Subject: Satellite steering kits for our tractors

We are the buying office of a group of farm contractors. We run our own tractors and pay for every repair. Drivers overlap their passes and tire, so we want a retrofit satellite steering kit, with its own field reference station, for tractors we already own. We plan on 3,000 kits a year and aim for 2,600 euro each.

The tractor must repeat a line within 25 mm, also at walking pace and where there is no mobile coverage. Turning the wheel takes 7 N m, with peaks of 16 N m for two seconds, at up to 100 rpm. On our older tractors the hand steering slips, so a held wheel does not hold the course. One kit must serve both kinds. The driver must be able to overrule it by hand at any moment. One switch must kill it for the road. Drivers lean on the rim with 300 N.

The column ends in a 7/8 inch serration with 36 teeth above a 1:19.26 cone. Its 38 mm tube ends 10 mm below the cone and is free for the next 140 mm, with 220 mm clear across. The new rim may lie at most 70 mm above the cone's lower end. Steering oil is 20 L/min at up to 180 bar, from fixed or load-sensing pumps, through G3/8 hoses. Cylinder lines must be safe to 235 bar. The kingpins swing 55 degrees each way. The cab roof is steel and may not be drilled.

Power is 12 V from a 30 A feed. Everything works outdoors from -25 to 55 °C, sealed to IP55. The screen should measure at least 9 inches, in a unit no larger than 310 x 200 mm. The kit without cables should stay under 25 kg.

The reference station must stand 1.4 m above the ground, run 16 hours on a charge, bear 100 N pressed down on it anywhere, and pack to 1.1 m with its top part removed.

## Design

## What loads the kit

- **Wheel:** 16 N m peak is 16 / 0.185 = 86 N at a rim of 185 mm mean radius. Overruling it means turning the steering too, at worst (16 + 16) / 0.185 = 173 N plus seal drag. Drivers must try whether they can overpower that.
- **Power:** 16 N m at 100 rpm is 168 W at the shaft.
- **Oil:** hand steering reaches 180 bar, and ruts push the cylinder lines to 235 bar.
- **Course:** an implement 2 m behind the antennas moves 17 mm sideways for half a degree of heading error. Heading matters as much as position.

## One kit for tight and slack steering

| Option | At the brief's limits | Result |
|---|---|---|
| Motor at the wheel only | Quick to fit, but a slipping hand steering loses the course | Fails on older tractors |
| Valve at the cylinder only | Holds the course, but every tractor's oil lines must be opened | Slow to move between tractors |
| Both, under one controller | Costs a valve block more | Chosen |
| Geared motor beside the wheel, 5:1 | Needs only 3.2 N m, but the driver's hand feels its rotor inertia 25-fold, plus gear friction | Loses |
| Ring motor round the column, 1:1 | Needs the full 16 N m, with no gear to wear or back-drive | Chosen |

A kingpin sensor closes the loop for both actuators, so slip in the hand steering is seen.

## A motor round the column

A motor above the column's end would lift the rim by its own 78 mm. A hollow shaft with a 42 mm bore lets the column rise through it instead. The rim then lies 44 mm above the cone's lower end.

| | Needed | Given |
|---|---|---|
| Torque, lasting / peak | 7 / 16 N m plus seal drag | 7 N m at 10 A / 16 N m at 23 A |
| Reducer | none | 1:1 |
| Each bearing, 50 x 65 x 7 | 300 N x 185 mm / 47.7 mm = 1.2 kN, if the column took none | 6.1 kN |
| Column clamp | 16 / 0.019 = 842 N of friction | 1.4 kN from each of two M6 bolts, at a friction of 0.15 |

The bought frameless motor is 150 mm across with a 25 mm stack, which keeps the housing at 190 mm. There is no brake, so besides the steering itself the driver has only the motor's torque and the seal drag to overpower.

The lower bearing stands on a shoulder and a 120 N wave spring loads the upper one. The rotor therefore cannot sink onto the drive board.

A replaceable sleeve carries serration and cone. If a column damages it, only the sleeve is changed. The column's own nut draws the cone home first. The clamp is tightened afterwards, and its slotted brackets take up the position.

The spokes are 5 mm steel. With 300 N on one spoke, the 50 mm wide section at the flange's edge sees 300 x 144 / (50 x 5² / 6) = 207 MPa, against 355 MPa yield. At 3 mm it would be 576 MPa.

## Oil that leaves the hand steering alone

A bought size 03 proportional valve sits on a drilled block. At centre its spool drains both work lines, so hand-steering oil would escape through it. Two counterbalance cartridges prevent that. They are set to 235 bar, 1.3 times 180, and about 43 bar from the spool opens them.

A logic element passes spare oil on. Two shuttles and a relief valve handle the load signal. A G1/4 port stays plugged with a fixed pump and is hosed up with a load-sensing one.

The block measures 116 x 90 x 104 mm. In aluminium that is 2.9 kg before drilling; steel would be 8.5 kg, a third of the mass limit. At 235 bar on all four 10.8 mm port seals, each M5 valve screw carries 2.2 kN. All six cartridges enter from the two sides, so the back bolts flat and each can be changed alone.

## Heading at walking pace

One antenna gives heading only from movement, which is poor at walking pace. Two antennas 1 m apart, known to 3 mm relative to each other, give 0.17 degrees, or 6 mm at the implement. A separate attitude sensor is bolted to the cab, because the terminal swivels.

Each antenna stands on a 350 N magnet, so the roof stays whole. A branch against its rim tips it at 350 x 39 / 159 = 86 N, or less on thin sheet.

The kingpin sensor reads 85 degrees each way without contact. Its output spans 4 V over 170 degrees, or 23.5 mV per degree.

## Terminal, wiring and stopping

A stock 10.1 inch display sets the 276 x 173 mm case. The aluminium case also cools the computer module through a gap pad.

The motor draws 23 A at peak and the terminal circuit is fused at 4 A, 27 A together behind a 30 A fuse at the battery. The master switch has a pole for each, so with it off a motor turned by hand cannot feed the terminal. An empty seat also ends the steering.

No two of the terminal's M12 sockets take the same plug. Its four TNC sockets are alike, so coaxial leads can be swapped by mistake. Swapped roof leads turn the heading round and steer the tractor off its line, so the controller refuses to steer until a few metres driven forward by hand confirm it. Leads run along the cab pillar, to the roof and under the bonnet.

## A reference station that packs short

With the hinges at 1.2 m, a one-piece leg would be over 1.2 m long and miss the 1.1 m limit. Each lower leg therefore slides 506 mm between two tubes, and 180 mm stays held at full length. A 292 mm mast unscrews from the head. Corrections go out by the station's own radio, without mobile coverage. The 10.5 Ah battery at 0.5 A gives 21 hours.

## Materials and processes at 3,000 a year

| Pieces | Material | Process and what it asks |
|---|---|---|
| Motor housing, rotor hub, terminal case, antenna pans and feet, base housing, tripod head, leg tops, shoes | aluminium A380 | Die casting: draft, about 3 mm walls, stock only on machined seats |
| Bezel; radomes; hub pad | PC-ABS; ASA; ABS | Injection moulding: even skins, draft |
| Leg clamps and guides, lead guard | PA6-GF30 | Injection moulding |
| Manifold, sensor housing | aluminium 6061-T6 | Milling: straight bores from the faces |
| Rotor shaft; spline sleeve | steel C45; 42CrMo4 | Turning; ground journals; broached serration |
| Wheel flange, antenna rods, mast ends | aluminium 6061-T6 | Turning |
| Spokes; rim | steel S355; S235 | Laser cutting; tube bending; welded |
| Wheel grip | foam | Poured round the welded wheel |
| Brackets, sensor disc and arm | steel S235 | Laser cutting; brackets bent once |
| Leg tubes, lower legs, mast | aluminium 6063-T6 | Sawn from tube and extrusion |

The price aim decides for casting. A motor shell cut from solid would start as 3.1 kg of aluminium and end near 0.4 kg. It also decides that one patch and amplifier design serves both roof antennas and the base.

## Building and repairing

1. Bond the stator into its shell; build the rotor with its bearings.
2. Fit drive board and lead guard in the lower cover, then stator, rotor, spring and upper cover. Six long screws close the motor from below.
3. Fit the column clamp, sleeve, flange and wheel.
4. Build terminal, antennas, valve block, angle sensor and base as separate units. Some inner leads have loops, so they plug in while a case stands open.

A repair swaps a unit, cartridge, bearing, seal or fuse.

## Check against the brief

| Target | Verdict |
|---|---|
| 25 mm repeat, also at walking pace and without mobile coverage | To be tested |
| 7 and 16 N m | Missed: the motor is rated for just these, and seal drag comes off them. It needs more torque, sized once the drag is measured cold, then tested at the wheel; the 30 A feed has 3 A to spare |
| 100 rpm at peak torque | To be tested |
| Both kinds of steering | Met by layout; course holding to be tested |
| Hand override | Motor: 173 N at the rim plus seal drag with the present motor, to be tried by drivers. Valve: the controller sees the wheel turn and shuts it; to be tested |
| One switch for the road | Current: met, its two poles cut the motor and the terminal, which feeds the valve. Oil: open, a spool jammed off centre would steer on. The block needs a shut-off valve ahead of the spool that closes without current; it isn't in the model yet |
| 300 N on the rim | Spokes 207 MPa, bearings 1.2 kN; welds to be tested |
| Column, 220 mm clear, 150 mm below the cone | Motor and clamp: met, 190 mm across and ending 131 mm below the cone's lower end. The motor lead dips lower; its room to be checked |
| Rim at most 70 mm up | Met: 44 mm to its mid-plane, 59 mm to its top |
| 20 L/min, 180 bar, both pumps, G3/8 | Valve rated 20 L/min and 250 bar, main ports G3/8: met; flow through cartridges and block to be tested |
| 235 bar | Valve rated 250 bar; block to be proof-tested, and its thinnest walls worked out for fatigue |
| 55 degrees each way | Met: 85 |
| Roof undrilled | Met |
| 12 V, 30 A | Met: 27 A with the present motor |
| -25 to 55 °C, IP55 | To be tested |
| 9 inches, 310 x 200 mm | Met: 10.1 inches, 276 x 173 mm |
| Under 25 kg | Estimated at 19 kg for the six main units, about 22 kg with clamp, mount, aerials and switches; to be weighed |
| 1.4 m high | Met: receiver's foot at 1.53 m |
| 16 hours | 21 by calculation; cold to be tested |
| 100 N on the station | To be tested |
| Packs to 1.1 m | Met: 0.99 m without mast and centre screw |
| 3,000 a year | Processes chosen for it |
| 2,600 euro | Not costed; castings and the shared antenna parts serve it, but every piece must be priced before release |

Trade-offs, of which the weak battery and the low branch stay open until the proofs below are in:

- The motor drive needs at least 11 V, so a weak battery stops it. The controller then shuts the valve too and sounds the alarm, so that the driver takes over.
- The rotor can lift 0.6 mm against its spring.
- Two 50 mm shaft seals add drag that the driver feels.
- A low branch can knock an antenna off its place. A steel lanyard round each rod hooks to a lamp or mirror bracket of the cab, without drilling, to keep it from falling on anyone. It is 0.4 m long, so each antenna must stand that near to a bracket. The controller stops steering when the distance between the two changes, or when their heading jumps and the attitude sensor's gyroscope shows no turn.

The model below still shows the present motor and no shut-off valve. The stronger motor's override force, and the current, size and weight of both, must be checked against the brief again. I won't release the kit before that motor and the shut-off valve are in, a lanyard has caught a falling antenna, and all five controller rules, with the empty seat's and the one that shuts the valve when the driver turns the wheel, have been proved on a tractor.

design.py (build123d, millimetres) builds the pieces and their assembly, and ends with product, the parts list, where each made piece names the folder of its shop programs. Its other words: bodies: what moves as one, the first standing still; joins: how the copies of a body hold; joints: a tree, each at 0 in the pose drawn; stops: copies that meet at the end of a range; springs: their two ends; cables: drawn only; order: each copy with the way it comes from, and how far; show: about six seconds of the product at work; stands: false if it is held, hung or bolted down; mounted: what a wall, door or bench holds; part_of: the larger machine; carries: the load of its use; yearly: how many are made in a year; spec: the ratings, loads, sizes and flows of such a product; drives: what moves each axis. Part 1 of 5:

FILE: design.py
"""Satellite steering kit for a tractor: motor wheel, terminal, two antennas, valve block, angle sensor and base station."""

import math
from collections import namedtuple

from build123d import *


# Where the units stand. The tripod is on the ground; the tractor, which is no part of the kit, holds the others.
# At work both antennas stand upright on their rods, 1 m or more apart on the roof.
STEER = Location((-892, 17, 2171), (73, 14, -3))  # z up the steering column, from the motor's underside
TERMINAL = Location((-351, -655, 2463), (83, 0, -5))  # z out of the screen
STAND = Location((405, -868, 2246), (28, -3, -18))  # z up from the foot's rim
SPARE_STAND = Location((472, -649, 2259), STAND.orientation)
LOOSE_DISH = Location((497, -809, 2274), (16, 26, -22))
VALVE = Location((-822, -565, 1610), (-10, 5, 22))  # from the middle of the block's lower front edge
SENSOR = Location((-181, -1385, 1749), (7, 4, 2))  # z up the kingpin
SWITCH_BOX = Location((-20, -490, 2140), (83, 0, -5))  # inside the cab
ATTITUDE = Location((-5, -300, 2145))  # bolted level to the cab's frame
SEAT_SWITCH = Location((70, -320, 2070))  # on the seat's pan, under the driver's cushion
ROOF_AERIAL = Location((-450, -200, 2455))  # on the roof, over 300 mm from both antennas
HINGE_HEIGHT = 1200
TRIPOD = Location((1625, 1680, HINGE_HEIGHT))  # from the middle of the three hinges
LEG_TURNS = (82, 202, 322)
LEG_SPREADS = (25, 19, 12)

# Shop standards
WALL = 3  # die castings
SKIN = 2  # mouldings
DRAFT = 1.5
STOCK = 0.5  # left on cast faces that are machined
LEAD = 0.5  # lead-in chamfer
EDGE_BREAK = 0.3  # on the edges of manifold and spokes, which a hand meets; smaller pieces are tumbled
GATE_LAND = 2.5  # the straight edge on which a die casting is trimmed
PCB = 1.6
PITCH = {3: 0.5, 4: 0.7, 5: 0.8, 6: 1, 8: 1.25, 10: 1.5}
CLEAR = {3: 3.4, 4: 4.5, 5: 5.5, 6: 6.6, 8: 9}
SURVEY_D, SURVEY_PITCH, SURVEY_DRILL = 15.875, 2.309, 13.5  # 5/8-11 UNC
SURVEY_STUD, SURVEY_TAPPED, SURVEY_DRILLED = 20, 22.2, 26
M12_MOUNT, TNC_MOUNT, MOTOR_MOUNT = (16, 1.5), (10, 1), (20, 1.5)  # threads by which the sockets screw into their walls
SOCKET_WALL = 5
TAPPING_PILOT, TAPPING_CLEAR, TAPPING_SEAT, TAPPING_WELL, TAPPING_DEEP = 2.3, 3.3, 2.5, 7, 10.4
BONDED_BORE, BONDED_D, BONDED_T = 3.05, 6.35, 1.2  # each screw that passes into a sealed case bears on the steel ring of a bonded seal
VENT_HOLE, VENT_D, VENT_T = 2, 8, 0.3  # each outdoor case breathes through a membrane
WASHER_T = 1.6

# Steering motor
MOTOR_D, MOTOR_H = 190, 78
SHELL_FROM, SHELL_TO = 20, 60
REGISTER_D, SPIGOT = 183, 6
RING_CORD, GROOVE_D, GROOVE_W, GROOVE_LAND = 2, 180, 2.8, 1.6
TIE_CIRCLE, TIE_COUNT, TIE_POST_Z, TIE_BOSS_Z, TIE_RING_T = 165, 6, 24, 56, 1
SHAFT_D, SHAFT_BORE, SHAFT_TOP, SHAFT_STEP = 50, 42, 82, 60
HUB_SEAT_D, COLLAR_D, COLLAR_FROM = 54, 58, 22
BEARING_OD, BEARING_W, JOURNAL_D = 65, 7, 50.015  # 6810 on m5
LOWER_SEAT, UPPER_SEAT, SPRING_GAP = 12, 10, 1.3  # the lower bearing stands on its shoulder; a wave spring over the upper one holds it there
LOWER_BEARING_Z, UPPER_BEARING_Z = LOWER_SEAT, MOTOR_H - UPPER_SEAT - SPRING_GAP - BEARING_W
SEAL_OD, SEAL_W, LIP, LIP_D, BOSS_D = 62, 7, 2, 52, 73
STATOR_D, STATOR_BORE, STACK, STACK_Z, WINDING, AIR_GAP = 150, 116, 25, 31, 7.5, 0.6
ROTOR_BORE, ROTOR_Z = 98, 29
HUB_FROM, HUB_TO, HUB_LUG_D, HUB_LUG_X = 26, 52, 28, 22
HUB_CLIP_GROOVE, HUB_CLIP_SLOT, HUB_CLIP_T, HUB_CLIP_B, HUB_CLIP_LUG = 51, 2.15, 2, 5, 7.1  # DIN 471
KEY_W, KEY_L, KEY_Z, KEY_SUNK = 6, 20, 39, 3.5
ENCODER_BORE, ENCODER_D, ENCODER_Z, ENCODER_H = 83, 93, 11, 4
ENCODER_CHIP_R = ENCODER_D / 2 + 0.5  # under the ring's outer edge, where a field of about 65 mT turns evenly
DRIVE_BOARD_D, DRIVE_BOARD_BORE, DRIVE_BOARD_Z = 152, 79, 7
DRIVE_POST_CIRCLE, DRIVE_POST_TURNS = 138, (50, 130, 230, 310)
GUARD_BORE, GUARD_D, GUARD_T, GUARD_FROM, GUARD_Z = ENCODER_D + 2, 120, 1.6, 10.8, 20.2  # the guard walls the leads off from the rotor
GUARD_POST_CIRCLE, GUARD_ARMS, GUARD_ARM_W, GUARD_TURN = 164, 3, 10, 105
MOTOR_SOCKET_AT, SOCKET_NOTCH = (0, 64), 28
BRACKET_BOLT_X, BRACKET_BOLT_Y, BRACKET_BOSS = 60, 14, 10
BRACKET_T, BRACKET_W, BRACKET_X, BRACKET_FOOT, BRACKET_DROP, BRACKET_SLOT, BRACKET_R = 3, 72, 29, 48, 60, 10, 5
COLUMN_D, SADDLE_L, SADDLE_W, SADDLE_GAP, SADDLE_BOLT_Y = 38, 71, 30, 0.8, 26  # DIN 3015-1 group 5 clamp on the column's tube
SLEEVE_D, SLEEVE_L, SLEEVE_FLANGE, SLEEVE_CIRCLE = 30, 21, 4, 40
NUT_SEAT_D, NUT_SEAT = 29.5, 15  # the column's own nut bears here, above the flange's screws; with the pad off, a 27 mm socket reaches it
SPLINE_TEETH, SPLINE_MAJOR, SPLINE_MINOR, CONE_L, CONE_TAPER = 36, 22.3, 20.8, 20, 1 / 19.26  # 7/8 inch column end: serration above a locking cone
FLANGE_D, FLANGE_NECK_D, FLANGE_CUP_D, FLANGE_PILOT, FLANGE_FLOOR = 82, 62, 52, 3, 5

# Wheel
RIM_D, GRIP_D, RIM_Z = 400, 30, 105
RIM_R = (RIM_D - GRIP_D) / 2
RING_TUBE_D, RING_TUBE_WALL = 16, 1.5
SPOKE_T, SPOKE_HUB_D, SPOKE_BORE = 5, 88, 42
SIDE_SPOKES, LOWER_SPOKE = (20, 160), 270
SIDE_SPOKE_EDGE = [(30, 26), (82, 22), (140, 15), (182, 15)]  # along the spoke, half width
LOWER_SPOKE_EDGE = [(30, 29), (126, 18, 14), (142, 30, 20), (160, 38, 12), (168, 52), (182, 52)]
SIDE_SLOT, LOWER_SLOT, SLOT_W = (86, 121), (58, 114), 8
THUMB_PAD = [(136, 42, 15), (145, 44, 19), (155, 52, 22), (165, 70, 25), (175, 94, 26), (184, 104, 25)]  # along the spoke, width, thickness
WHEEL_CIRCLE = 70  # six M5, the usual pattern of steering wheels
PAD_OUTLINE = [(30, -47, 10), (82, 8, 8), (67, 49, 8), (-67, 49, 8), (-82, 8, 8), (-30, -47, 10)]
PAD_SKIRT, PAD_H, CROWN_D, CROWN_H, BADGE_D, BADGE_T = 1.5, 12, 86, 19, 48, 1.5
CROWN_ROOT_R = 1.2  # where the crown grows out of the pad
CRESCENT_R, CRESCENT_W, CRESCENT_H, CRESCENT_ARC = 50, 9, 1, (-8, 52)  # a raised arc on each side of the crown
BEAD_W, STUD_D, STUD_H = 3.5, 5.5, 0.8  # a ring round the badge and six screw heads are moulded on the crown
HOOK_X, HOOK_W, HOOK_BARB, HOOK_RAMP, HOOK_TURNS = 20.4, 8, 1, 35, (90, 210, 330)

# Terminal
CASE_W, CASE_H, CASE_R, CASE_BAND, CASE_DEPTH = 276, 173, 10, 7, 34
BEZEL_W, BEZEL_H, BEZEL_R, BEZEL_T, BEZEL_PLAY = 266, 163, 6, 2.5, 0.8
WINDOW_W, WINDOW_H = 229, 131
GASKET_W, GASKET_T, GASKET_GAP = 2.5, 1.5, 1
PANEL_W, PANEL_H, PANEL_ROOM, TAPE_T, GLASS_T, DISPLAY_T = 235, 143, 0.8, 0.8, 1.1, 5  # the stock 10.1 inch module, whose lit area is 222.7 x 125.3
CORNER_SCREW_GRID, EDGE_SCREW_GRID, BEZEL_BOSS_Z = (248, 145), (86, 150.6), -14
KEY_X, KEY_TOP, KEY_PITCH, KEY_COUNT, KEY_D = -124, 48, 13, 6, 5
KEY_BOARD_Z, KEY_BOARD_W, KEY_BOARD_FROM, KEY_BOARD_TO, KEY_SCREW_YS, KEY_RIB_YS = -7, 8, -30, 61, (57.5, -26.5), (35, 18, -4)
POST_Z = -24
CONTROLLER_AT, CONTROLLER_SIZE, CONTROLLER_GRID = (-48, 20), (120, 76), (111, 67)
COMPUTER_AT, COMPUTER_SIZE, COMPUTER_GRID = (63, 33), (85, 52), (77, 44)
THERMAL_PAD = (36, 30, 8)  # squeezed between the computer module and the case's floor
POSITIONING_AT, POSITIONING_SIZE, POSITIONING_GRID = (74, -18), (71, 46), (64, 39)
MOUNT_GRID, MOUNT_Y, MOUNT_BOSS, BALL_D = 75, 10, 10, 38  # 75 mm square for a 38 mm ball
MOUNT_PLATE, BALL_Z, MOUNT_ARM_L, MOUNT_ARM_D, MOUNT_BASE, MOUNT_BASE_HOLES = 5, 40, 60, 50, (44, 84), 60
REST_XS, REST_Y, DISPLAY_PAD, DISPLAY_PAD_GAP = (-98, -21, 21, 98), 68, (20, 5, 4), 3.4  # eight pads press the display toward the bezel, about 30 N each
FIN_XS, FIN_L, FIN_H = [side * x for side in (-1, 1) for x in (58, 68, 78, 88, 98)], 86, 6
SOCKET_Y, M12_XS, TNC_XS = -50, {"sounder": -112, "supply": -85, "valve": -58, "sensor": -31, "attitude": -4, "data": 23}, {"radio": 47, "front": 69, "rear": 91, "modem": 113}
SOUNDER_D, SOUNDER_H, SEAT_SWITCH_D, SEAT_SWITCH_H = 22, 14, 50, 8

# Antenna
DISH_D, PAN_H, DISH_H, RADOME_SKIRT = 150, 38, 58, 9
DISH_SCREW_CIRCLE, DISH_SCREWS, PAN_GATE = 126, 6, 12
DISH_CORD, DISH_RING_R, FACE_GROOVE_W, FACE_GROOVE_DEEP = 2, 72.5, 2.6, 1.5  # the radome's skirt squeezes the ring into a groove in the rim
SEAL_LIP, SEAL_PLAY = 2.5, 0.5  # the lip inside the groove centres the radome
AMPLIFIER_D, AMPLIFIER_CIRCLE, AMPLIFIER_TURNS = 104, 94, (30, 150, 270)
PATCHES = ((76, 6), (54, 5))  # diameter and thickness; the smaller lies on top
PATCH_PIN_X, PATCH_PIN_D, PATCH_PIN_HOLE = 9, 0.7, 0.85
DISH_SOCKET_AT, DISH_SOCKET_Z, DISH_VENT_AT, DISH_VENT_Z = (0, 40), 20, (40, 0), 29
ROD_D, ROD_L, ROD_COLLAR_D, ROD_COLLAR, ROD_STUD = 16, 78, 20, 2.5, 12
FOOT_D, FOOT_H, FOOT_SIDE, MAGNET_D, MAGNET_TOP, MAGNET_STUD = 94, 42, 28, 80, 11, 10
FOOT_BLEND, PIP_D, PIP_CIRCLE, PIP_Z = 10, 4, 50, 38.5  # three small heads are cast on the foot's top
LANYARD_D, LANYARD_L, LANYARD_HOOK, LANYARD_TURNS = 3, 400, (60, 30), (180, 90)  # each leads from its rod to a bracket of the cab

# Valve block
BLOCK_W, BLOCK_D, BLOCK_H = 116, 90, 104
VALVE_Y = 50
VALVE_PORTS = {"P": (0, -10.4), "T": (0, 10.4), "A": (-8.8, 0), "B": (8.7, 0)}  # ISO 4401-03-02, looking down on the block
VALVE_SCREWS = [(-21.5, 15.5), (19, 16.25), (19, -16.25), (-21.5, -15.5)]
VALVE_PIN_AT, VALVE_PIN_HOLE = (11.5, -16.25), 4
G38, G14 = (16.66, 1.337, 15), (13.16, 1.337, 11.8)  # thread, pitch, tap drill
HOSE_PORTS = {"A": (44, 63.5), "B": (-44, 63.5), "P": (15, 47), "T": (-42, 33), "EF": (29, 19), "LS": (-8.5, 16)}
MOUNT_HOLES = [(38, 91), (-39, 10.5)]  # the back is the mounting face; nothing stands proud of it
GALLERY, EXPANDER_L = 7, 7.5
LOCK_A_AT, LOCK_B_AT, LOGIC_AT = (27, 82), (73, 72), (38, 52)  # y and z of the cartridges in the side faces
SIGNAL_X, SIGNAL_Y, SHUTTLE_Z = 42, 75, 29
RELIEF_AT, SHUTTLE_ATS, SIGNAL_OUT_AT = (SIGNAL_Y, 34), ((VALVE_Y, SHUTTLE_Z), (SIGNAL_Y, 14)), (SIGNAL_Y, 48)
FEED_A_AT, PILOT_A_AT, PILOT_B_AT, GAUGE_AT = (-11, 78), (29, 77), (-30, 88), (-46, 88)  # x and z of the plugs in the front
FEED_B_X, PILOT_A_LINK, PILOT_B_Y, LOAD_A_X, LOAD_ZS = 11, (14, 79), 76, 3, {"A": 65.5, "B": 69.5}
EXCESS_AT, TANK_AT, WORK_XS = (30, 36), (60, 39), (38, 20)
CAVITY_PITCH, CAVITY_TAPPED, CAVITY_LAND, CAVITY_LEAD = 1.5, 12, 4.5, 20  # each sealing land begins with a 20 degree lead-in
MOUTH_OVER, MOUTH_DEEP, MOUTH_LEAD = 1.8, 2.4, 15  # O-ring seat of ISO 6149-1
VALVE_W, VALVE_H, SPOOL_Z, SPOOL_D, SPOOL_STROKE = 68, 46, 23, 12, 3
COIL_D, COIL_L, NUT_D, NUT_L, POLE_D = 38, 52, 32, 19, 20
COIL_PLUG_X, COIL_PLUG_W, COIL_PLUG_H = 52, 28, 40  # EN 175301-803 form A

# Wheel angle sensor
DISC_D, PLATE_T = 100, 4
DISC_HOLES = [(-35, 0, 11), (35, 0, 11), (-17, -25, 6.6), (17, 25, 6.6), (-14, -42, 5.5), (14, 42, 5.5)]
DISC_SLOT_Y, DISC_SLOT = 32, (20, 13)
NECK_D, NECK_TOP, NECK_PILOT_D, NECK_CIRCLE, SET_SCREW_Z = 30, 19.5, 13, 22, 14.5
ARM_Z, ARM_REACH, ARM_W, ARM_BORE = 20, 130, 36, 26
ARM_SLOTS, ARM_SLOT_W = ((68, 95), (103, 119)), 8.5  # for M8 bolts
BOX, BOX_R, BOX_GRID = 56, 6, 44
BOX_FROM, BOX_SEAM, LID_Z, BOX_GASKET = ARM_Z + PLATE_T, 57, 90, 0.8
CAP_ROOM, CAP_CORNER = 46, 11
SPINDLE_D, SPINDLE_HEAD_D, SPINDLE_FROM, SPINDLE_TOP, SPINDLE_FLAT, SPINDLE_PRESS = 10, 14, 2, 54, 1, 0.004  # k5
SMALL_BEARING_OD, SMALL_SEAT_D, SMALL_BEARING_W, SMALL_BEARING_Z, SMALL_SEAL_OD = 26, 25.98, 8, 33, 22  # 6000 in N7
SMALL_SEAL_TOP, SMALL_SHOULDER_D = 31.5, 19
SHAFT_CLIP_GROOVE, SHAFT_CLIP_SLOT, SHAFT_CLIP_T, SHAFT_CLIP_B, SHAFT_CLIP_LUG = 9.6, 1.1, 1, 1.8, 3.3  # DIN 471
BORE_CLIP_GROOVE, BORE_CLIP_SLOT, BORE_CLIP_T, BORE_CLIP_B, BORE_CLIP_LUG = 27.2, 1.3, 1.2, 2.8, 4.7  # DIN 472
HALL_BOARD, HALL_SCREW_Y, HALL_MAGNET = (26, 43), 17.5, (6, 2.5)
SENSOR_SOCKET_Z, SENSOR_PLUG_D, SENSOR_PLUG_FLUTES = 73, 26, 8
BREATHER_MOUNT = (6, 1)  # in the cap's back wall

# Base receiver
BASE_D, BASE_FLOOR_D, BASE_FLOOR_Z, BASE_BAND_Z, BASE_RIM_Z, BASE_H = 156, 144, 20, 72, 82, 114
BUMPER_D, BUMPER_BORE, BUMPER_H = 164, 152.5, 14  # the band is stretched by 2 per cent
BASE_PARTING = BASE_BAND_Z + BUMPER_H - BASE_RIM_Z + 2.5  # the radome's mould parts just above the band, with its gate at the back
BASE_SCREW_CIRCLE, BASE_SEAT_Z, BASE_POST_Z, BASE_RING_R = 132, 68, 32, 75
BASE_PANEL_Y, BASE_PANEL_Z, BASE_PANEL, BROW_W = -70, 48, (42, 36), 36
BASE_PANEL_R, SURROUND_W, SURROUND_T, SURROUND_TOP, SURROUND_FOOT = 15, 56, 3, 20, -23
PANEL_HOLE = 10  # passes the panel's five-way JST GH plug, 8.6 across its corners
BASE_TNC_AT, BASE_M12_AT, BASE_VENT_AT = (-48, -8), (48, -8), (0, 48)
BATTERY, BATTERY_PAD = (56, 68, 37), (40, 20, 4)
CRADLE_X, CRADLE_Y, CRADLE_H, CRADLE_PLAY = 18, 22, 10, 0.4
STANDOFFS = (40, 20)

# Tripod and mast
HINGE_R, HEAD_FROM, HEAD_TOP, HEAD_PLATE, HEAD_FLAT, HEAD_SIDE = 55, 18, 34, 4, 72, 66
EAR_Y, EAR_T, EAR_R, FRICTION_T, FULL_SPREAD = 14, 7, 12, 1.6, 45
FRICTION_NECK_D, FRICTION_NECK_L, FORK_PLAY, FORK_LEAD = 10, 6, 0.04, 1  # each washer is captive by its neck
TOP_W, TOP_T, TOP_L, TOP_EAR_R = 81, 26, 50, 10
TUBE_D, TUBE_WALL, TUBE_Y = 19, 1, 27.5
TUBE_FROM, TOP_RIVET_Z = -16, -46
CLAMP_Z, CLAMP_L, CLAMP_BOSS_X, CLAMP_BOSS_W = -730, 36, -22.5, 17
CLAMP_NUT_X, CLAMP_NUT_FLATS, CLAMP_NUT_T = -18.7, 10, 5.2  # the nut drops into a slot and bears on the boss's outer wall
LEG_W, LEG_T, LEG_WALL, LEG_R, LEG_L = 30, 20, 1.5, 2.5, 778
GUIDE_L, GUIDE_W, GUIDE_ROOF = 24, 50, 5
GUIDE_RIB, GUIDE_INNER_R, GUIDE_OUTER_R = 2, 1.5, 4.2  # the leg ends on a rib, clear of the roof's round corners
LEG_LAP = 120  # a rivet stops the lower leg while its guide is still this far from the clamp
SHOE_L, SHOE_SOCKET, SHOE_STEP, POINT_D, POINT_L, POINT_STUD = 95, 34, 45, 12, 45, 14
RIVET_D, RIVET_HEAD, RIVET_HOLE, RIVET_IN, SHOE_RIVET_Z = 4, 7, 4.1, 10, 16
STRAP_W, STRAP_T, STRAP_Y = 30, 1.5, 35
MAST_D, MAST_WALL, MAST_L, MAST_SPIGOT, MAST_FOOT, ADAPTER_L = 32, 2, 250, 22, 6, 36
KNOB_D, KNOB_L, KNOB_STUD = 30, 44, 26

# Plugs on the boards: x and y of the row of pads and, for those that lie flat, the way that the mouth faces
DRIVE_PLUGS = {"supply": (36.5, 54, 180), "phases": (59.5, -20.5, 251), "bus": (-26, 58), "hall": (-58, 33)}
CONTROLLER_PLUGS = {"supply": (-40, -28.5, 270), "valve": (-10, -28.5, 270), "sensor": (20, -32.5, 270), "keys": (-56, -12, 180), "computer": (54.5, 20, 0), "positioning": (54.5, -4, 0),
                    "attitude": (38, -34, 270), "radio": (54, -26), "sounder": (-53.5, -23)}
BASE_PLUGS = {"battery": (0, 46), "panel": (-14, -46), "charge": (46, -8), "radio": (-48, -8), "antenna": (-14, 42)}
PLUG_PEG, PLUG_PEG_SPOTS = 3, {"supply": [(-2.35, -4.32), (2.35, -4.32)], "valve": [(0, -4.32)]}  # Micro-Fit 43650-0400 and 43650-0300
KEY_PLUG, HALL_PLUG, AMPLIFIER_PLUG = (0, 9), (7, 0), (18, 40)

UP = (Align.CENTER, Align.CENTER, Align.MIN)
DOWN = (Align.CENTER, Align.CENTER, Align.MAX)
CUT = Mode.SUBTRACT
PX, NX, PY, NY, PZ, NZ = (1, 0, 0), (-1, 0, 0), (0, 1, 0), (0, -1, 0), (0, 0, 1), (0, 0, -1)

# A drilled hole: its mouth, direction, drill and depth, then its thread; the point is 118 degrees unless it is flat.
Bore = namedtuple("Bore", "at along d depth tap tap_depth pitch sink flat", defaults=(0, 0, 0, 0, False))


def tapped(at, along, size, deep):
    return Bore(at, along, round(size - PITCH[size], 1), deep + 2 * PITCH[size], size, deep, PITCH[size])


def socket_hole(at, along, mount, deep=SOCKET_WALL + 1):
    return Bore(at, along, mount[0] - mount[1], deep, mount[0], deep, mount[1], flat=True)


def polar(d, turns):
    return [(d / 2 * math.cos(math.radians(a)), d / 2 * math.sin(math.radians(a))) for a in turns]


def spaced(count, first=0):
    return [first + k * 360 / count for k in range(count)]


def grid(size, at=(0, 0)):
    return [(at[0] + i * size[0] / 2, at[1] + j * size[1] / 2) for i in (-1, 1) for j in (-1, 1)]


def lean(height, draft=DRAFT):
    return abs(height) * math.tan(math.radians(draft))


def section(points, plane=Plane.XZ):
    """A closed outline; a third number rounds that corner."""
    with BuildSketch(plane) as sketch:
        Polygon(*[p[:2] for p in points], align=None)
        for x, y, radius in (p for p in points if len(p) > 2):
            fillet(sketch.vertices().sort_by_distance((x, y, 0))[0], radius)
    return sketch.sketch


def both_sides(half):
    return [*half, *[(-x, *rest) for x, *rest in half[::-1]]]


def slab(w, h, r, z, at=(0, 0)):
    """A rounded rectangle that lies at height z."""
    with BuildSketch(Plane.XY.offset(z)) as sketch:
        with Locations(at):
            RectangleRounded(w, h, r)
    return sketch.sketch


def peg(d, root, tip, draft=0, mode=Mode.ADD):
    """A round boss or hole along z, d across at its tip and widening toward its root by the draft."""
    wide, high = d / 2 + lean(tip - root, draft), abs(tip - root)
    with Locations((0, 0, min(root, tip))):
        if draft:
            Cone(*((wide, d / 2) if root < tip else (d / 2, wide)), high, align=UP, mode=mode)
        else:
            Cylinder(d / 2, high, align=UP, mode=mode)


def drill(holes):
    tools = []
    for h in holes:
        wall = [(h.tap / 2, 0), (h.tap / 2, h.tap_depth), (h.d / 2, h.tap_depth)] if h.tap else [(h.sink / 2, 0), (h.d / 2, (h.sink - h.d) / 2)] if h.sink else [(h.d / 2, 0)]
        wall = wall[:2] if h.tap_depth == h.depth else [*wall, (h.d / 2, h.depth)]
        tools.append(Plane(h.at, z_dir=h.along) * revolved([(0, 0), *wall, (0, h.depth + (0 if h.flat else 0.3 * h.d))]))
    add(tools, mode=CUT)


def hexagon(across, z0, z1, mode=Mode.ADD):
    with BuildSketch(Plane.XY.offset(z0)) as sketch:
        RegularPolygon(across / 2, 6, major_radius=False)
    extrude(sketch.sketch, amount=z1 - z0, mode=mode)


def revolved(points):
    with BuildPart() as part:
        revolve(section(points), Axis.Z)
    return part.part


def ring(bore, d, z0, z1):
    return revolved([(bore / 2, z0), (d / 2, z0), (d / 2, z1), (bore / 2, z1)])


# ---------------------------------------------------------------- steering motor and wheel

TIE_TURNS = spaced(TIE_COUNT, 30)
TIE_SPOTS = polar(TIE_CIRCLE, TIE_TURNS)
DRIVE_POSTS = polar(DRIVE_POST_CIRCLE, DRIVE_POST_TURNS)
GUARD_TURNS = spaced(GUARD_ARMS, GUARD_TURN)
GUARD_POSTS = polar(GUARD_POST_CIRCLE, GUARD_TURNS)
BRACKET_BOLTS = grid((2 * BRACKET_BOLT_X, 2 * BRACKET_BOLT_Y))
SLEEVE_SPOTS = polar(SLEEVE_CIRCLE, spaced(6, 30))
WHEEL_SPOTS = polar(WHEEL_CIRCLE, spaced(6))
FLANGE_FROM, FLANGE_SEAT, FLANGE_TO = SHAFT_TOP + SLEEVE_FLANGE - FLANGE_PILOT, SHAFT_TOP + SLEEVE_FLANGE, RIM_Z - SPOKE_T / 2
SPIGOT_R = REGISTER_D / 2 - 0.02


def cover_bore(boss, seat):
    """Seal and bearing seats of a motor cover, measured from its outer face, from the mouth inward."""
    return [(BEARING_OD / 2 + LEAD, boss), (BEARING_OD / 2, boss - LEAD), (BEARING_OD / 2, seat), (SEAL_OD / 2 + 0.3, seat),
            (SEAL_OD / 2, seat - 0.8), (SEAL_OD / 2, LIP), (LIP_D / 2, LIP), (LIP_D / 2, -1)]


def cover_spigot(face):
    """The spigot that enters the shell, from its end to the joint face."""
    end = face + SPIGOT
    return [(SPIGOT_R - 6, end), (SPIGOT_R - LEAD, end), (SPIGOT_R, end - LEAD), (SPIGOT_R, face), (MOTOR_D / 2 + 1, face)]


def cast_boss(boss, seat):
    """The bearing boss as cast, from its outer root round to the shaft hole."""
    return [(BOSS_D / 2 + 0.6, WALL, 1.5), (BOSS_D / 2, boss + STOCK), (BEARING_OD / 2 - 0.4, boss + STOCK), (BEARING_OD / 2 - 0.8, seat + STOCK),
            (SEAL_OD / 2 - 0.4, seat + STOCK), (SEAL_OD / 2 - 0.8, LIP + STOCK), (LIP_D / 2 - STOCK, LIP + STOCK), (LIP_D / 2 - 0.7, 0)]


def machine_cover(face, boss, seat):
    revolve(section([(0, boss + 1), (BOSS_D / 2 + 1, boss + 1), (BOSS_D / 2 + 1, boss), *cover_bore(boss, seat), (0, -1)]), Axis.Z, mode=CUT)
    revolve(section([(SPIGOT_R - 6, face + SPIGOT + 1), *cover_spigot(face), (MOTOR_D / 2 + 1, face + SPIGOT + 1)]), Axis.Z, mode=CUT)
    low = face + GROOVE_LAND
    revolve(section([(GROOVE_D / 2, low), (MOTOR_D / 2, low), (MOTOR_D / 2, low + GROOVE_W), (GROOVE_D / 2, low + GROOVE_W)]), Axis.Z, mode=CUT)


LOWER_BOSS = LOWER_BEARING_Z + BEARING_W + 1
LOWER_COVER_HOLES = [*[Bore((x, y, 0), PZ, CLEAR[5], TIE_POST_Z, flat=True) for x, y in TIE_SPOTS],
                     *[tapped((x, y, -BRACKET_BOSS), PZ, 6, 10) for x, y in BRACKET_BOLTS],
                     *[tapped((x, y, DRIVE_BOARD_Z), NZ, 3, 5.5) for x, y in DRIVE_POSTS], *[tapped((x, y, GUARD_Z), NZ, 3, 5.5) for x, y in GUARD_POSTS],
                     socket_hole((*MOTOR_SOCKET_AT, WALL - SOCKET_WALL), PZ, MOTOR_MOUNT)]


def tie_bosses(root, tip):
    for a in TIE_TURNS:  # webs tie the bosses to the wall
        extrude(Rot(0, 0, a) * slab(6, 9, 0.5, root + 0.5, (TIE_CIRCLE / 2 + 3, 0)), amount=tip - root - 0.5, taper=1)
    with Locations(*TIE_SPOTS):
        peg(10.5, root, tip, 1)


def lower_cover_casting():
    top = SHELL_FROM + SPIGOT + STOCK
    with BuildPart() as casting:
        revolve(section([(90, 0, 2), (90.6, SHELL_FROM - 5, 1), (MOTOR_D / 2 - 0.2, SHELL_FROM - 4), (MOTOR_D / 2, SHELL_FROM + STOCK), (SPIGOT_R + 0.7, SHELL_FROM + STOCK),
                         (SPIGOT_R + STOCK, top), (87.8, top), (87, WALL, 1), *cast_boss(LOWER_BOSS, LOWER_SEAT)]), Axis.Z)
        tie_bosses(WALL - 1, TIE_POST_Z)
        with Locations(*TIE_SPOTS):
            peg(3.8, TIE_POST_Z, 0, 1, CUT)
        with Locations(*BRACKET_BOLTS):
            peg(11, 1, -BRACKET_BOSS, DRAFT)
            peg(10, 1, WALL + 2.5, 10)
        with Locations(*DRIVE_POSTS):
            peg(6.5, 1, DRIVE_BOARD_Z, 3)
            peg(6.5, 1, -2, 3)
        for a in GUARD_TURNS:  # the guard's posts grow out of the wall
            extrude(Rot(0, 0, a) * slab(11.6, 7.6, 2.5, WALL - 1, (GUARD_POST_CIRCLE / 2 + 2, 0)), amount=GUARD_Z - WALL + 1, taper=DRAFT)
        with Locations(MOTOR_SOCKET_AT):
            peg(27, 1, WALL - SOCKET_WALL, 5)
            peg(17, WALL + 1, WALL - SOCKET_WALL, 3, CUT)
        with Locations(*BRACKET_BOLTS):
            peg(3.6, -BRACKET_BOSS, 1, 2, CUT)
    return casting.part


def make_lower_motor_cover():
    with BuildPart() as cover:
        add(lower_cover_casting())
        machine_cover(SHELL_FROM, LOWER_BOSS, LOWER_SEAT)
        drill(LOWER_COVER_HOLES)
    return cover.part


# The upper cover is drawn from its outer face inward, like the lower one, and is turned over when it is fitted.
UPPER_FACE, UPPER_BOSS, UPPER_TIE = MOTOR_H - SHELL_TO, MOTOR_H - UPPER_BEARING_Z + 1, MOTOR_H - TIE_BOSS_Z
UPPER_COVER_HOLES = [tapped((x, y, UPPER_TIE), NZ, 5, 10.5) for x, y in TIE_SPOTS]


def upper_cover_casting():
    top = UPPER_FACE + SPIGOT + STOCK
    with BuildPart() as casting:
        revolve(section([(68, 0, 3), (72, 2, 3), (88, 2, 10), (MOTOR_D / 2 - 0.6, UPPER_FACE - 2, 4), (MOTOR_D / 2 - 0.5, UPPER_FACE + STOCK), (SPIGOT_R + 0.7, UPPER_FACE + STOCK),
                         (SPIGOT_R + STOCK, top), (87.8, top), (87.4, 10, 4), (85, 2 + WALL, 4), (71, 2 + WALL, 3), (67, WALL, 3), *cast_boss(UPPER_BOSS, UPPER_SEAT)]), Axis.Z)
        tie_bosses(4.5, UPPER_TIE)
        with Locations(*TIE_SPOTS):
            peg(3, UPPER_TIE, UPPER_TIE - 11, 2, CUT)
    return casting.part


def make_upper_motor_cover():
    with BuildPart() as cover:
        add(upper_cover_casting())
        machine_cover(UPPER_FACE, UPPER_BOSS, UPPER_SEAT)
        drill(UPPER_COVER_HOLES)
    return cover.part


SHELL_HOLES = [Bore((x, y, STACK_Z), NZ, CLEAR[5], WALL + 1, flat=True) for x, y in TIE_SPOTS]
STATOR_SEAT_R, SEAT_TOP = STATOR_D / 2 + 0.03, STACK_Z + STACK - 3
STATOR_SEAT = [(80, SEAT_TOP), (STATOR_SEAT_R + LEAD, SEAT_TOP), (STATOR_SEAT_R, SEAT_TOP - LEAD), (STATOR_SEAT_R, STACK_Z), (72, STACK_Z)]


def shell_register(face, inward):
    """An end of the shell, from the outside across the joint face and down the register."""
    r, floor = REGISTER_D / 2, face + inward * (SPIGOT + 1)
    return [(MOTOR_D / 2 + 1, face), (r + LEAD, face), (r, face + inward * 1.2), (r, floor), (r - 2, floor)]


def shell_casting():
    low, high, web = SHELL_FROM - STOCK, SHELL_TO + STOCK, STACK_Z - WALL
    with BuildPart() as casting:
        revolve(section([(MOTOR_D / 2, low), (MOTOR_D / 2 - 0.55, high), (91.1, high), (90.4, STACK_Z, 1), (78.8, STACK_Z, 0.8), (78.2, SEAT_TOP + STOCK),
                         (74.7, SEAT_TOP + STOCK), (74.1, STACK_Z + STOCK), (73.2, STACK_Z + STOCK), (73, web), (90.7, web, 0.8), (91.1, low)]), Axis.Z)
    return casting.part


def make_motor_shell():
    with BuildPart() as shell:
        add(shell_casting())
        for face, inward in ((SHELL_FROM, 1), (SHELL_TO, -1)):
            edge = shell_register(face, inward)
            revolve(section([*edge, (edge[-1][0], face - inward), (edge[0][0], face - inward)]), Axis.Z, mode=CUT)
        revolve(section([*STATOR_SEAT, (72, SEAT_TOP + 1), (80, SEAT_TOP + 1)]), Axis.Z, mode=CUT)
        drill(SHELL_HOLES)
    return shell.part


HUB_RIM_TO, MAGNET_SEAT_R, ENCODER_SEAT_R = STACK_Z + STACK, ROTOR_BORE / 2 - 0.02, ENCODER_BORE / 2 - 0.03
HUB_BORE = [(37, HUB_TO), (HUB_SEAT_D / 2 + LEAD, HUB_TO), (HUB_SEAT_D / 2, HUB_TO - LEAD), (HUB_SEAT_D / 2, HUB_FROM - 1)]
HUB_RIM = [(44, HUB_RIM_TO), (MAGNET_SEAT_R - LEAD, HUB_RIM_TO), (MAGNET_SEAT_R, HUB_RIM_TO - LEAD), (MAGNET_SEAT_R, ROTOR_Z), (54, ROTOR_Z)]
HUB_NOSE = [(38, ENCODER_Z), (ENCODER_SEAT_R - LEAD, ENCODER_Z), (ENCODER_SEAT_R, ENCODER_Z + LEAD), (ENCODER_SEAT_R, ENCODER_Z + ENCODER_H), (46, ENCODER_Z + ENCODER_H)]
HUB_FACE = [(33, HUB_FROM), (HUB_SEAT_D / 2 + 0.8, HUB_FROM), (HUB_SEAT_D / 2 - 0.2, HUB_FROM + 1)]
HUB_KEYWAY = HUB_SEAT_D / 2 + KEY_W - KEY_SUNK + 0.3


def hub_casting():
    with BuildPart() as casting:
        revolve(section([(26.1, HUB_FROM - STOCK), (32, HUB_FROM - STOCK), (32.5, HUB_FROM), (38.4, HUB_FROM, 1), (39, ENCODER_Z - STOCK), (41.9, ENCODER_Z - STOCK), (42.1, 14.5), (43.6, 14.5),
                         (44, HUB_FROM, 1), (52.3, HUB_FROM), (52.5, ROTOR_Z + STOCK), (49.9, ROTOR_Z + STOCK), (49.4, HUB_RIM_TO + STOCK), (45.7, HUB_RIM_TO + STOCK), (45, ROTOR_Z + 1, 1.5),
                         (32.8, ROTOR_Z + 1, 1.5), (32.2, HUB_TO + STOCK), (26.7, HUB_TO + STOCK)]), Axis.Z)
        with BuildPart():  # a lug carries the hoop force round the keyway
            with Locations((HUB_LUG_X, 0)):
                peg(HUB_LUG_D, ROTOR_Z, HUB_TO + STOCK, DRAFT)
            peg(HUB_SEAT_D + 4, HUB_FROM, HUB_RIM_TO, mode=CUT)
        extrude(slab(10, KEY_W - 0.6, 0.8, HUB_TO + STOCK, (HUB_KEYWAY - 5.3, 0)), amount=HUB_FROM - HUB_TO - 2 * STOCK, taper=1.3, mode=CUT)
    return casting.part


def make_rotor_hub():
    with BuildPart() as hub:
        add(hub_casting())
        revolve(section([*HUB_BORE, (20, HUB_FROM - 1), (20, HUB_TO + 1), (HUB_BORE[0][0], HUB_TO + 1)]), Axis.Z, mode=CUT)
        revolve(section([*HUB_RIM, (54, HUB_RIM_TO + 1), (44, HUB_RIM_TO + 1)]), Axis.Z, mode=CUT)
        revolve(section([*HUB_NOSE, (46, ENCODER_Z - 1), (38, ENCODER_Z - 1)]), Axis.Z, mode=CUT)
        revolve(section([*HUB_FACE, (20, HUB_FROM + 1), (20, HUB_FROM - 1), (33, HUB_FROM - 1)]), Axis.Z, mode=CUT)
        with Locations((HUB_KEYWAY / 2, 0, HUB_FROM)):
            Box(HUB_KEYWAY, KEY_W, HUB_TO - HUB_FROM, align=UP, mode=CUT)
    return hub.part


HUB_PRESS = 0.04  # the hub is shrunk on between collar and circlip; its key carries the torque
SHAFT_UPPER = [(SHAFT_D / 2 - 0.6, SHAFT_TOP), (JOURNAL_D / 2, SHAFT_TOP - 1.5), (JOURNAL_D / 2, UPPER_BEARING_Z), (HUB_SEAT_D / 2 - LEAD, UPPER_BEARING_Z),
               ((HUB_SEAT_D + HUB_PRESS) / 2, UPPER_BEARING_Z - 2), ((HUB_SEAT_D + HUB_PRESS) / 2, HUB_FROM), (COLLAR_D / 2, HUB_FROM), (COLLAR_D / 2, COLLAR_FROM)]
SHAFT_LOWER = [(SHAFT_D / 2 - 0.6, 0), (JOURNAL_D / 2, 1.5), (JOURNAL_D / 2, LOWER_BEARING_Z + BEARING_W), (HUB_SEAT_D / 2, LOWER_BEARING_Z + BEARING_W),
               (HUB_SEAT_D / 2, COLLAR_FROM), (COLLAR_D / 2, COLLAR_FROM)]
SHAFT_SOCKET = [(SLEEVE_D / 2 + LEAD, SHAFT_TOP), (SLEEVE_D / 2, SHAFT_TOP - LEAD), (SLEEVE_D / 2, SHAFT_STEP)]
SHAFT_ROOM = [(SHAFT_BORE / 2 + LEAD, 0), (SHAFT_BORE / 2, LEAD), (SHAFT_BORE / 2, SHAFT_STEP), (SLEEVE_D / 2, SHAFT_STEP)]
SHAFT_HOLES = [tapped((x, y, SHAFT_TOP), NZ, 5, 12.5) for x, y in SLEEVE_SPOTS]


def make_rotor_shaft():
    with BuildPart() as shaft:
        revolve(section([*SHAFT_LOWER[:-1], *SHAFT_UPPER[::-1], *SHAFT_SOCKET[:-1], *SHAFT_ROOM[::-1]]), Axis.Z)
        add(ring(HUB_CLIP_GROOVE, COLLAR_D, HUB_TO, HUB_TO + HUB_CLIP_SLOT), mode=CUT)
        with BuildSketch(Plane.YZ.offset(HUB_SEAT_D / 2 - KEY_SUNK)):
            with Locations((0, KEY_Z)):
                SlotOverall(KEY_L, KEY_W, rotation=90)
        extrude(amount=KEY_W, mode=CUT)
        drill(SHAFT_HOLES)
    return shaft.part


def make_hub_circlip():
    return shaft_circlip(HUB_CLIP_GROOVE, HUB_CLIP_T, HUB_CLIP_B, HUB_CLIP_LUG, 2.5)


def make_hub_key():
    with BuildPart() as key:
        with BuildSketch():
            SlotOverall(KEY_L, KEY_W)
        extrude(amount=KEY_W)
        chamfer(key.edges().filter_by(Plane.XY), 0.3)
    return key.part


SPLINE = [p for a in spaced(SPLINE_TEETH) for p in (*polar(SPLINE_MINOR, (a - 1, a + 1)), *polar(SPLINE_MAJOR, (a + 4, a + 6)))]
SLEEVE_SPIGOT = [(SLEEVE_D / 2 - 0.6, -SLEEVE_L), (SLEEVE_D / 2 - 0.02, LEAD - SLEEVE_L), (SLEEVE_D / 2 - 0.02, 0), (SHAFT_D / 2 - 0.02, 0)]
SLEEVE_NECK = [(NUT_SEAT_D / 2 - LEAD, NUT_SEAT), (NUT_SEAT_D / 2, NUT_SEAT - LEAD), (NUT_SEAT_D / 2, SLEEVE_FLANGE), (SHAFT_D / 2 - 0.02 - LEAD, SLEEVE_FLANGE), (SHAFT_D / 2 - 0.02, SLEEVE_FLANGE - LEAD)]
CONE_SMALL_R = SPLINE_MAJOR / 2 + 0.02
CONE_LARGE_R = CONE_SMALL_R + CONE_L * CONE_TAPER / 2
SLEEVE_CONE = [(CONE_LARGE_R + LEAD, -SLEEVE_L), (CONE_LARGE_R, LEAD - SLEEVE_L), (CONE_SMALL_R, LEAD + CONE_L - SLEEVE_L), (CONE_SMALL_R - 1, LEAD + CONE_L - SLEEVE_L + 1)]
SLEEVE_HOLES = [Bore((x, y, SLEEVE_FLANGE), NZ, CLEAR[5], SLEEVE_FLANGE, flat=True) for x, y in polar(SLEEVE_CIRCLE, spaced(6, 30))]


def make_spline_sleeve():
    with BuildPart() as sleeve:
        revolve(section([*SLEEVE_CONE[::-1], *SLEEVE_SPIGOT, *SLEEVE_NECK[::-1], (SLEEVE_CONE[-1][0], NUT_SEAT)]), Axis.Z)
        extrude(section(SPLINE, Plane.XY), amount=SLEEVE_L + 1, both=True, mode=CUT)
        drill(SLEEVE_HOLES)
    return sleeve.part


FLANGE_STEP = FLANGE_SEAT + FLANGE_FLOOR
FLANGE_OUTSIDE = [(FLANGE_NECK_D / 2 - 1, FLANGE_FROM), (FLANGE_NECK_D / 2, FLANGE_FROM + 1), (FLANGE_NECK_D / 2, FLANGE_STEP), (FLANGE_D / 2 - 1, FLANGE_STEP),
                  (FLANGE_D / 2, FLANGE_STEP + 1), (FLANGE_D / 2, FLANGE_TO)]
FLANGE_RECESS = [(SHAFT_D / 2 + LEAD, FLANGE_FROM), (SHAFT_D / 2, FLANGE_FROM + LEAD), (SHAFT_D / 2, FLANGE_SEAT), (SLEEVE_D / 2, FLANGE_SEAT), (SLEEVE_D / 2, FLANGE_STEP)]
FLANGE_CUP = [(FLANGE_CUP_D / 2 + LEAD, FLANGE_TO), (FLANGE_CUP_D / 2, FLANGE_TO - LEAD), (FLANGE_CUP_D / 2, FLANGE_STEP), (SLEEVE_D / 2, FLANGE_STEP)]
FLANGE_HOLES = [*[Bore((x, y, FLANGE_STEP), NZ, CLEAR[5], FLANGE_FLOOR, flat=True) for x, y in SLEEVE_SPOTS],
                *[Bore((x, y, FLANGE_TO), NZ, 4.2, FLANGE_TO - FLANGE_STEP, 5, FLANGE_TO - FLANGE_STEP, PITCH[5], flat=True) for x, y in WHEEL_SPOTS]]


def make_wheel_flange():
    with BuildPart() as flange:
        revolve(section([*FLANGE_OUTSIDE, *FLANGE_CUP[:-1], *FLANGE_RECESS[::-1]]), Axis.Z)
        drill(FLANGE_HOLES)
    return flange.part


WHEEL_HOLES = [Bore((x, y, SPOKE_T / 2), NZ, CLEAR[5], SPOKE_T, sink=11.2, flat=True) for x, y in WHEEL_SPOTS]


def spoke_outline():
    with BuildSketch() as plate:
        Circle(SPOKE_HUB_D / 2)
        for turns, edge, slot in ((SIDE_SPOKES, SIDE_SPOKE_EDGE, SIDE_SLOT), ((LOWER_SPOKE,), LOWER_SPOKE_EDGE, LOWER_SLOT)):
            with Locations(*[Rot(0, 0, a) for a in turns]):
                add(section([*[(p[0], -p[1], *p[2:]) for p in edge], *edge[::-1]], Plane.XY))
                with Locations((sum(slot) / 2, 0)):
                    SlotOverall(slot[1] - slot[0], SLOT_W, mode=CUT)
        Circle(RIM_R - RING_TUBE_D / 2, mode=Mode.INTERSECT)
        Circle(SPOKE_BORE / 2, mode=CUT)
    return plate.sketch


def make_spoke_plate():
    with BuildPart() as plate:
        extrude(spoke_outline(), amount=SPOKE_T / 2, both=True)
        drill(WHEEL_HOLES)
    return plate.part


def make_rim_ring():
    with BuildPart() as hoop:
        Torus(RIM_R, RING_TUBE_D / 2)
        Torus(RIM_R, RING_TUBE_D / 2 - RING_TUBE_WALL, mode=CUT)
    return hoop.part


def grip_skin():
    with BuildPart() as pad:
        for x, wide, thick in THUMB_PAD:
            with BuildSketch(Plane.YZ.offset(x)):
                Ellipse(wide / 2, thick / 2)
        loft()
    with BuildPart() as skin:
        Torus(RIM_R, GRIP_D / 2)
        with Locations(*[Rot(0, 0, a) for a in SIDE_SPOKES]):
            add(pad.part)
    return skin.part


def wheel_armature():
    """The room that ring and spokes take in the foam; the foam fills the fillet of the welds."""
    with BuildPart() as armature:
        extrude(spoke_outline(), amount=SPOKE_T / 2, both=True)
        with BuildSketch(Plane.XY.offset(-SPOKE_T / 2)):
            for turns, edge in ((SIDE_SPOKES, SIDE_SPOKE_EDGE), ((LOWER_SPOKE,), LOWER_SPOKE_EDGE)):
                with Locations(*[Rot(0, 0, a) * Pos(RIM_R, 0) for a in turns]):
                    Rectangle(2 * RING_TUBE_D + 8, 2 * edge[-1][1])
            Circle(RIM_R, mode=Mode.INTERSECT)
            Circle(RIM_R - RING_TUBE_D / 2 - 1, mode=CUT)
        extrude(amount=SPOKE_T)
        Torus(RIM_R, RING_TUBE_D / 2)
    return armature.part


def make_wheel_grip():
    with BuildPart() as grip:
        add(grip_skin())
        add(wheel_armature(), mode=CUT)
    return grip.part


BADGE_FLOOR, HOOK_Z = CROWN_H - BADGE_T, -SPOKE_T - 0.6


def hook_window():
    """The window over a hook's barb, which the badge covers. Its floor is the ramp by which the pad is pulled off."""
    root, tip = HOOK_Z + lean(HOOK_BARB, HOOK_RAMP), HOOK_Z - lean(0.3, HOOK_RAMP)
    with BuildPart() as window:
        extrude(section([(HOOK_X, root), (HOOK_X + HOOK_BARB + 0.3, tip), (HOOK_X + 2.3, BADGE_FLOOR), (HOOK_X - 0.9, BADGE_FLOOR)]), amount=HOOK_W, both=True)
        extrude(section([(-HOOK_W / 2, tip), (HOOK_W / 2, tip), (HOOK_W / 2 + 1.1, BADGE_FLOOR), (-HOOK_W / 2 - 1.1, BADGE_FLOOR)], Plane.YZ), amount=2 * HOOK_X, mode=Mode.INTERSECT)
    return window.part

def make_hub_pad():
    crown = CROWN_D / 2
    with BuildPart() as hook:
        for z, near, far, wide in ((HOOK_Z - 3, HOOK_X - 1.2, HOOK_X - 0.2, HOOK_W - 0.6), (HOOK_Z - 0.6, HOOK_X - 1.3, HOOK_X + HOOK_BARB - 0.05, HOOK_W - 0.5),
                                   (HOOK_Z, HOOK_X - 1.35, HOOK_X + HOOK_BARB, HOOK_W - 0.45), (BADGE_FLOOR - 1, HOOK_X - 2.6, HOOK_X + HOOK_BARB, HOOK_W + 0.4)):
            with BuildSketch(Plane.XY.offset(z)):
                with Locations(((near + far) / 2, 0)):
                    Rectangle(far - near, wide)
        loft(ruled=True)
    with BuildPart() as pad:
        extrude(section(PAD_OUTLINE, Plane.XY), amount=PAD_SKIRT)
        extrude(section(PAD_OUTLINE, Plane.XY.offset(PAD_SKIRT)), amount=PAD_H - PAD_SKIRT, taper=12)
        fillet(pad.edges().group_by(Axis.Z)[-1], 3.5)
        revolve(section([(0, 0), (crown + 1.5, 0), (crown - 2, CROWN_H, 3.5), (BADGE_D / 2 + BEAD_W + 1, CROWN_H), (BADGE_D / 2 + BEAD_W, CROWN_H + STUD_H, 1),
                         (BADGE_D / 2 + 0.4, CROWN_H + STUD_H), (BADGE_D / 2 + 0.2, BADGE_FLOOR), (0, BADGE_FLOOR)]), Axis.Z)
        fillet(pad.edges(Select.NEW).filter_by_position(Axis.Z, PAD_H - SKIN, CROWN_H), CROWN_ROOT_R)
        with BuildSketch(Plane.XY.offset(CROWN_H)):
            with PolarLocations(WHEEL_CIRCLE / 2, 6, 30):
                Circle(STUD_D / 2)
        extrude(amount=STUD_H, taper=15)
        with BuildSketch(Plane.XY.offset(CROWN_H + STUD_H)):
            with PolarLocations(WHEEL_CIRCLE / 2, 6, 30):
                RegularPolygon(STUD_D / 4, 6, major_radius=False)
        extrude(amount=-STUD_H, taper=5, mode=CUT)
        with BuildSketch(Plane.XY.offset(PAD_H - 1)):
            with BuildLine():
                arc = CenterArc((0, 0), CRESCENT_R, *CRESCENT_ARC)
            SlotArc(arc, CRESCENT_W)
            mirror(about=Plane.YZ)
        extrude(amount=CRESCENT_H + 1)
        chamfer(pad.edges().filter_by_position(Axis.Z, PAD_H + CRESCENT_H - 0.01, PAD_H + CRESCENT_H + 0.01), 0.6)
        with BuildPart(mode=CUT) as room:
            extrude(offset(section(PAD_OUTLINE, Plane.XY), -SKIN, mode=Mode.PRIVATE), amount=PAD_H - SKIN, taper=12)
            fillet(room.edges().group_by(Axis.Z)[-1], 1.5)
            revolve(section([(0, 0), (crown + 1.5 - SKIN, 0), (crown - 1.6 - SKIN, CROWN_H - SKIN, 1.5), (BADGE_D / 2 + 2.5, CROWN_H - SKIN),
                             (BADGE_D / 2 + 1, BADGE_FLOOR - SKIN), (0, BADGE_FLOOR - SKIN)]), Axis.Z)
        with Locations(*[Rot(0, 0, a) for a in HOOK_TURNS]):
            add(hook.part)
            add(hook_window(), mode=CUT)
        with Locations(WHEEL_SPOTS[0], WHEEL_SPOTS[3]):  # two pins enter the sockets of the wheel screws and clock the pad
            peg(2.6, CROWN_H - 1, -1.5, 0.5)
    return pad.part


def make_hub_badge():
    with BuildPart() as badge:
        peg(BADGE_D, 0, BADGE_T)
    return badge.part


BRACKET_HOLE_Z = -BRACKET_DROP + 18


def make_reaction_bracket():
    t, x = BRACKET_T, BRACKET_X
    with BuildPart() as bracket:
        extrude(section([(x, 0, 2 * t), (x, -BRACKET_DROP), (x + t, -BRACKET_DROP), (x + t, -t, t), (x + BRACKET_FOOT, -t), (x + BRACKET_FOOT, 0)]), amount=BRACKET_W / 2, both=True)
        fillet(bracket.edges().filter_by(Axis.Z).group_by(Axis.X)[-1] + bracket.edges().filter_by(Axis.X).group_by(Axis.Z)[0], BRACKET_R)
        with BuildSketch():
            with Locations((BRACKET_BOLT_X, -BRACKET_BOLT_Y), (BRACKET_BOLT_X, BRACKET_BOLT_Y)):
                SlotCenterToCenter(BRACKET_SLOT, CLEAR[6])
        extrude(amount=-t, mode=CUT)
        with BuildSketch(Plane.YZ.offset(x)):
            with Locations((-SADDLE_BOLT_Y, BRACKET_HOLE_Z), (SADDLE_BOLT_Y, BRACKET_HOLE_Z)):
                SlotCenterToCenter(BRACKET_SLOT, CLEAR[6], rotation=90)
        extrude(amount=t, mode=CUT)
    return bracket.part


def make_column_saddle():
    """Half of the clamp that two bolts through both brackets draw onto the column's tube, once the column's nut has drawn the cone home."""
    with BuildPart() as saddle:
        with Locations((BRACKET_X, 0, 0)):
            Box(BRACKET_X - SADDLE_GAP / 2, SADDLE_L, SADDLE_W, align=(Align.MAX, Align.CENTER, Align.CENTER))
        peg(COLUMN_D, -SADDLE_W, SADDLE_W, mode=CUT)
        drill([Bore((0, y, 0), PX, CLEAR[6], BRACKET_X, flat=True) for y in (-SADDLE_BOLT_Y, SADDLE_BOLT_Y)])
    return saddle.part


def make_drive_board():
    with BuildPart() as board:
        with BuildSketch():
            Circle(DRIVE_BOARD_D / 2)
            Circle(DRIVE_BOARD_BORE / 2, mode=CUT)
            with Locations((MOTOR_SOCKET_AT[0], MOTOR_SOCKET_AT[1] + 10)):
                SlotCenterToCenter(20, SOCKET_NOTCH, rotation=90, mode=CUT)
            with Locations(*DRIVE_POSTS):
                Circle(1.6, mode=CUT)
        extrude(amount=PCB)
    return board.part


def make_lead_guard():
    """A collar round the rotor's nose, with a flange that reaches under the stator's Hall ring."""
    bore, top = GUARD_BORE / 2, GUARD_Z + GUARD_T
    mouth = bore + lean(top - GUARD_FROM, 1)
    with BuildPart() as guard:
        with BuildSketch(Plane.XY.offset(GUARD_Z)) as flange:
            Circle(GUARD_D / 2)
            with PolarLocations(GUARD_POST_CIRCLE / 2 + 4.5, GUARD_ARMS):
                RectangleRounded(GUARD_D / 2, GUARD_ARM_W, 2, align=(Align.MAX, Align.CENTER))
            fillet(flange.vertices().sort_by_distance((0, 0, 0))[:2 * GUARD_ARMS], 4)
        extrude(amount=GUARD_T, taper=1)
        revolve(section([(0, GUARD_FROM), (bore + GUARD_T - 0.2, GUARD_FROM), (mouth + GUARD_T - 0.2, GUARD_Z, 0.8), (mouth + 4, GUARD_Z), (mouth + 4, top), (0, top)]), Axis.Z)
        revolve(section([(0, GUARD_FROM), (bore, GUARD_FROM), (mouth, top - 1), (mouth + 1, top), (0, top)]), Axis.Z, mode=CUT)
        with PolarLocations(GUARD_POST_CIRCLE / 2, GUARD_ARMS):
            peg(3.2, top, GUARD_Z, 2, CUT)
    return guard.part


def make_stator_stack():
    with BuildPart() as stack:
        add(ring(STATOR_BORE, STATOR_D, 0, STACK))
        with PolarLocations(STATOR_BORE / 2, 36):  # slot mouths
            Box(2.4, 1.2, STACK, align=UP, mode=CUT)
    return stack.part


def make_stator_windings():
    inner, outer = STATOR_BORE / 2 + 1.3, STATOR_D / 2 - 3
    with BuildPart() as windings:
        for root, tip in ((0, -WINDING), (STACK, STACK + WINDING)):
            revolve(section([(inner, root), (outer, root), (outer, (root + 2 * tip) / 3), (outer - 2.2, tip), (inner + 2.2, tip), (inner, (root + 2 * tip) / 3)]), Axis.Z)
        with Locations((0, 0, -WINDING), (0, 0, STACK + WINDING)):
            with PolarLocations((inner + outer) / 2, 36):  # between the coils
                Box(outer - inner + 2, 1.5, WINDING * 1.5, mode=CUT)
    return windings.part


def make_stator_hall_ring():
    with BuildPart() as board:
        add(ring(STATOR_BORE + 0.8, STATOR_D - 15, -WINDING - 1.2, -WINDING))
        with PolarLocations(STATOR_BORE / 2 + 0.7, 3, start_angle=84, angular_range=17):
            with Locations((0, 0, -0.2)):
                Box(1, 2.8, WINDING + 0.5, align=DOWN)
    return board.part


def make_magnet_rotor():
    with BuildPart() as rotor:
        add(ring(ROTOR_BORE, STATOR_BORE - 2 * AIR_GAP, 0, STACK + 4))
        with PolarLocations(STATOR_BORE / 2 - AIR_GAP, 42):  # between the magnets
            Box(9, 0.5, STACK + 4, align=UP, mode=CUT)
    return rotor.part


def bearing_rings(bore, d, wide):
    """Inner ring, and outer ring with balls and seals."""
    split, edge = bore / 2 + (d - bore) * 0.16, 0.3
    race = [(split, 0.35 * wide), (split - 0.4, 0.45 * wide), (split - 0.4, 0.55 * wide), (split, 0.65 * wide)]
    inner = [(bore / 2 + edge, 0), (split, 0), *race, (split, wide), (bore / 2 + edge, wide), (bore / 2, wide - edge), (bore / 2, edge)]
    land = d / 2 - (d - bore) * 0.17
    outer = [(split + 0.05, 0.4), (land, 0.4), (land, 0), (d / 2 - edge, 0), (d / 2, edge), (d / 2, wide - edge), (d / 2 - edge, wide), (land, wide), (land, wide - 0.4), (split + 0.05, wide - 0.4),
             *[(r + 0.05, z) for r, z in race[::-1]]]
    return revolved(inner), revolved(outer)


def shaft_seal(bore, d, wide, dust_lip=False):
    back = [(bore / 2 + 1, 1), (bore / 2, 0.3), (bore / 2, 0)] if dust_lip else [(bore / 2 + 1, 0)]
    return revolved([*back, (d / 2, 0), (d / 2, wide), (d / 2 - 1.5, wide), (d / 2 - 1.5, 1.5), (bore / 2 + 2.2, 1.5), (bore / 2 + 2.2, wide - 1),
                     (bore / 2 + 0.8, wide - 1), (bore / 2, wide - 2), (bore / 2, wide - 2.5), (bore / 2 + 1, 2)])


def o_ring(bore, cord):
    with BuildPart() as seal:
        Torus((bore + cord) / 2, cord / 2)
    return seal.part


# ---------------------------------------------------------------- terminal

CASE_FLOOR, LEDGE_Z = WALL - CASE_DEPTH, -BEZEL_T - GASKET_GAP
GLASS_Z = -BEZEL_T - TAPE_T - GLASS_T
DISPLAY_BACK = GLASS_Z - DISPLAY_T
CORNER_SCREWS, EDGE_SCREWS = grid(CORNER_SCREW_GRID), grid(EDGE_SCREW_GRID)
BEZEL_SCREWS = CORNER_SCREWS + EDGE_SCREWS
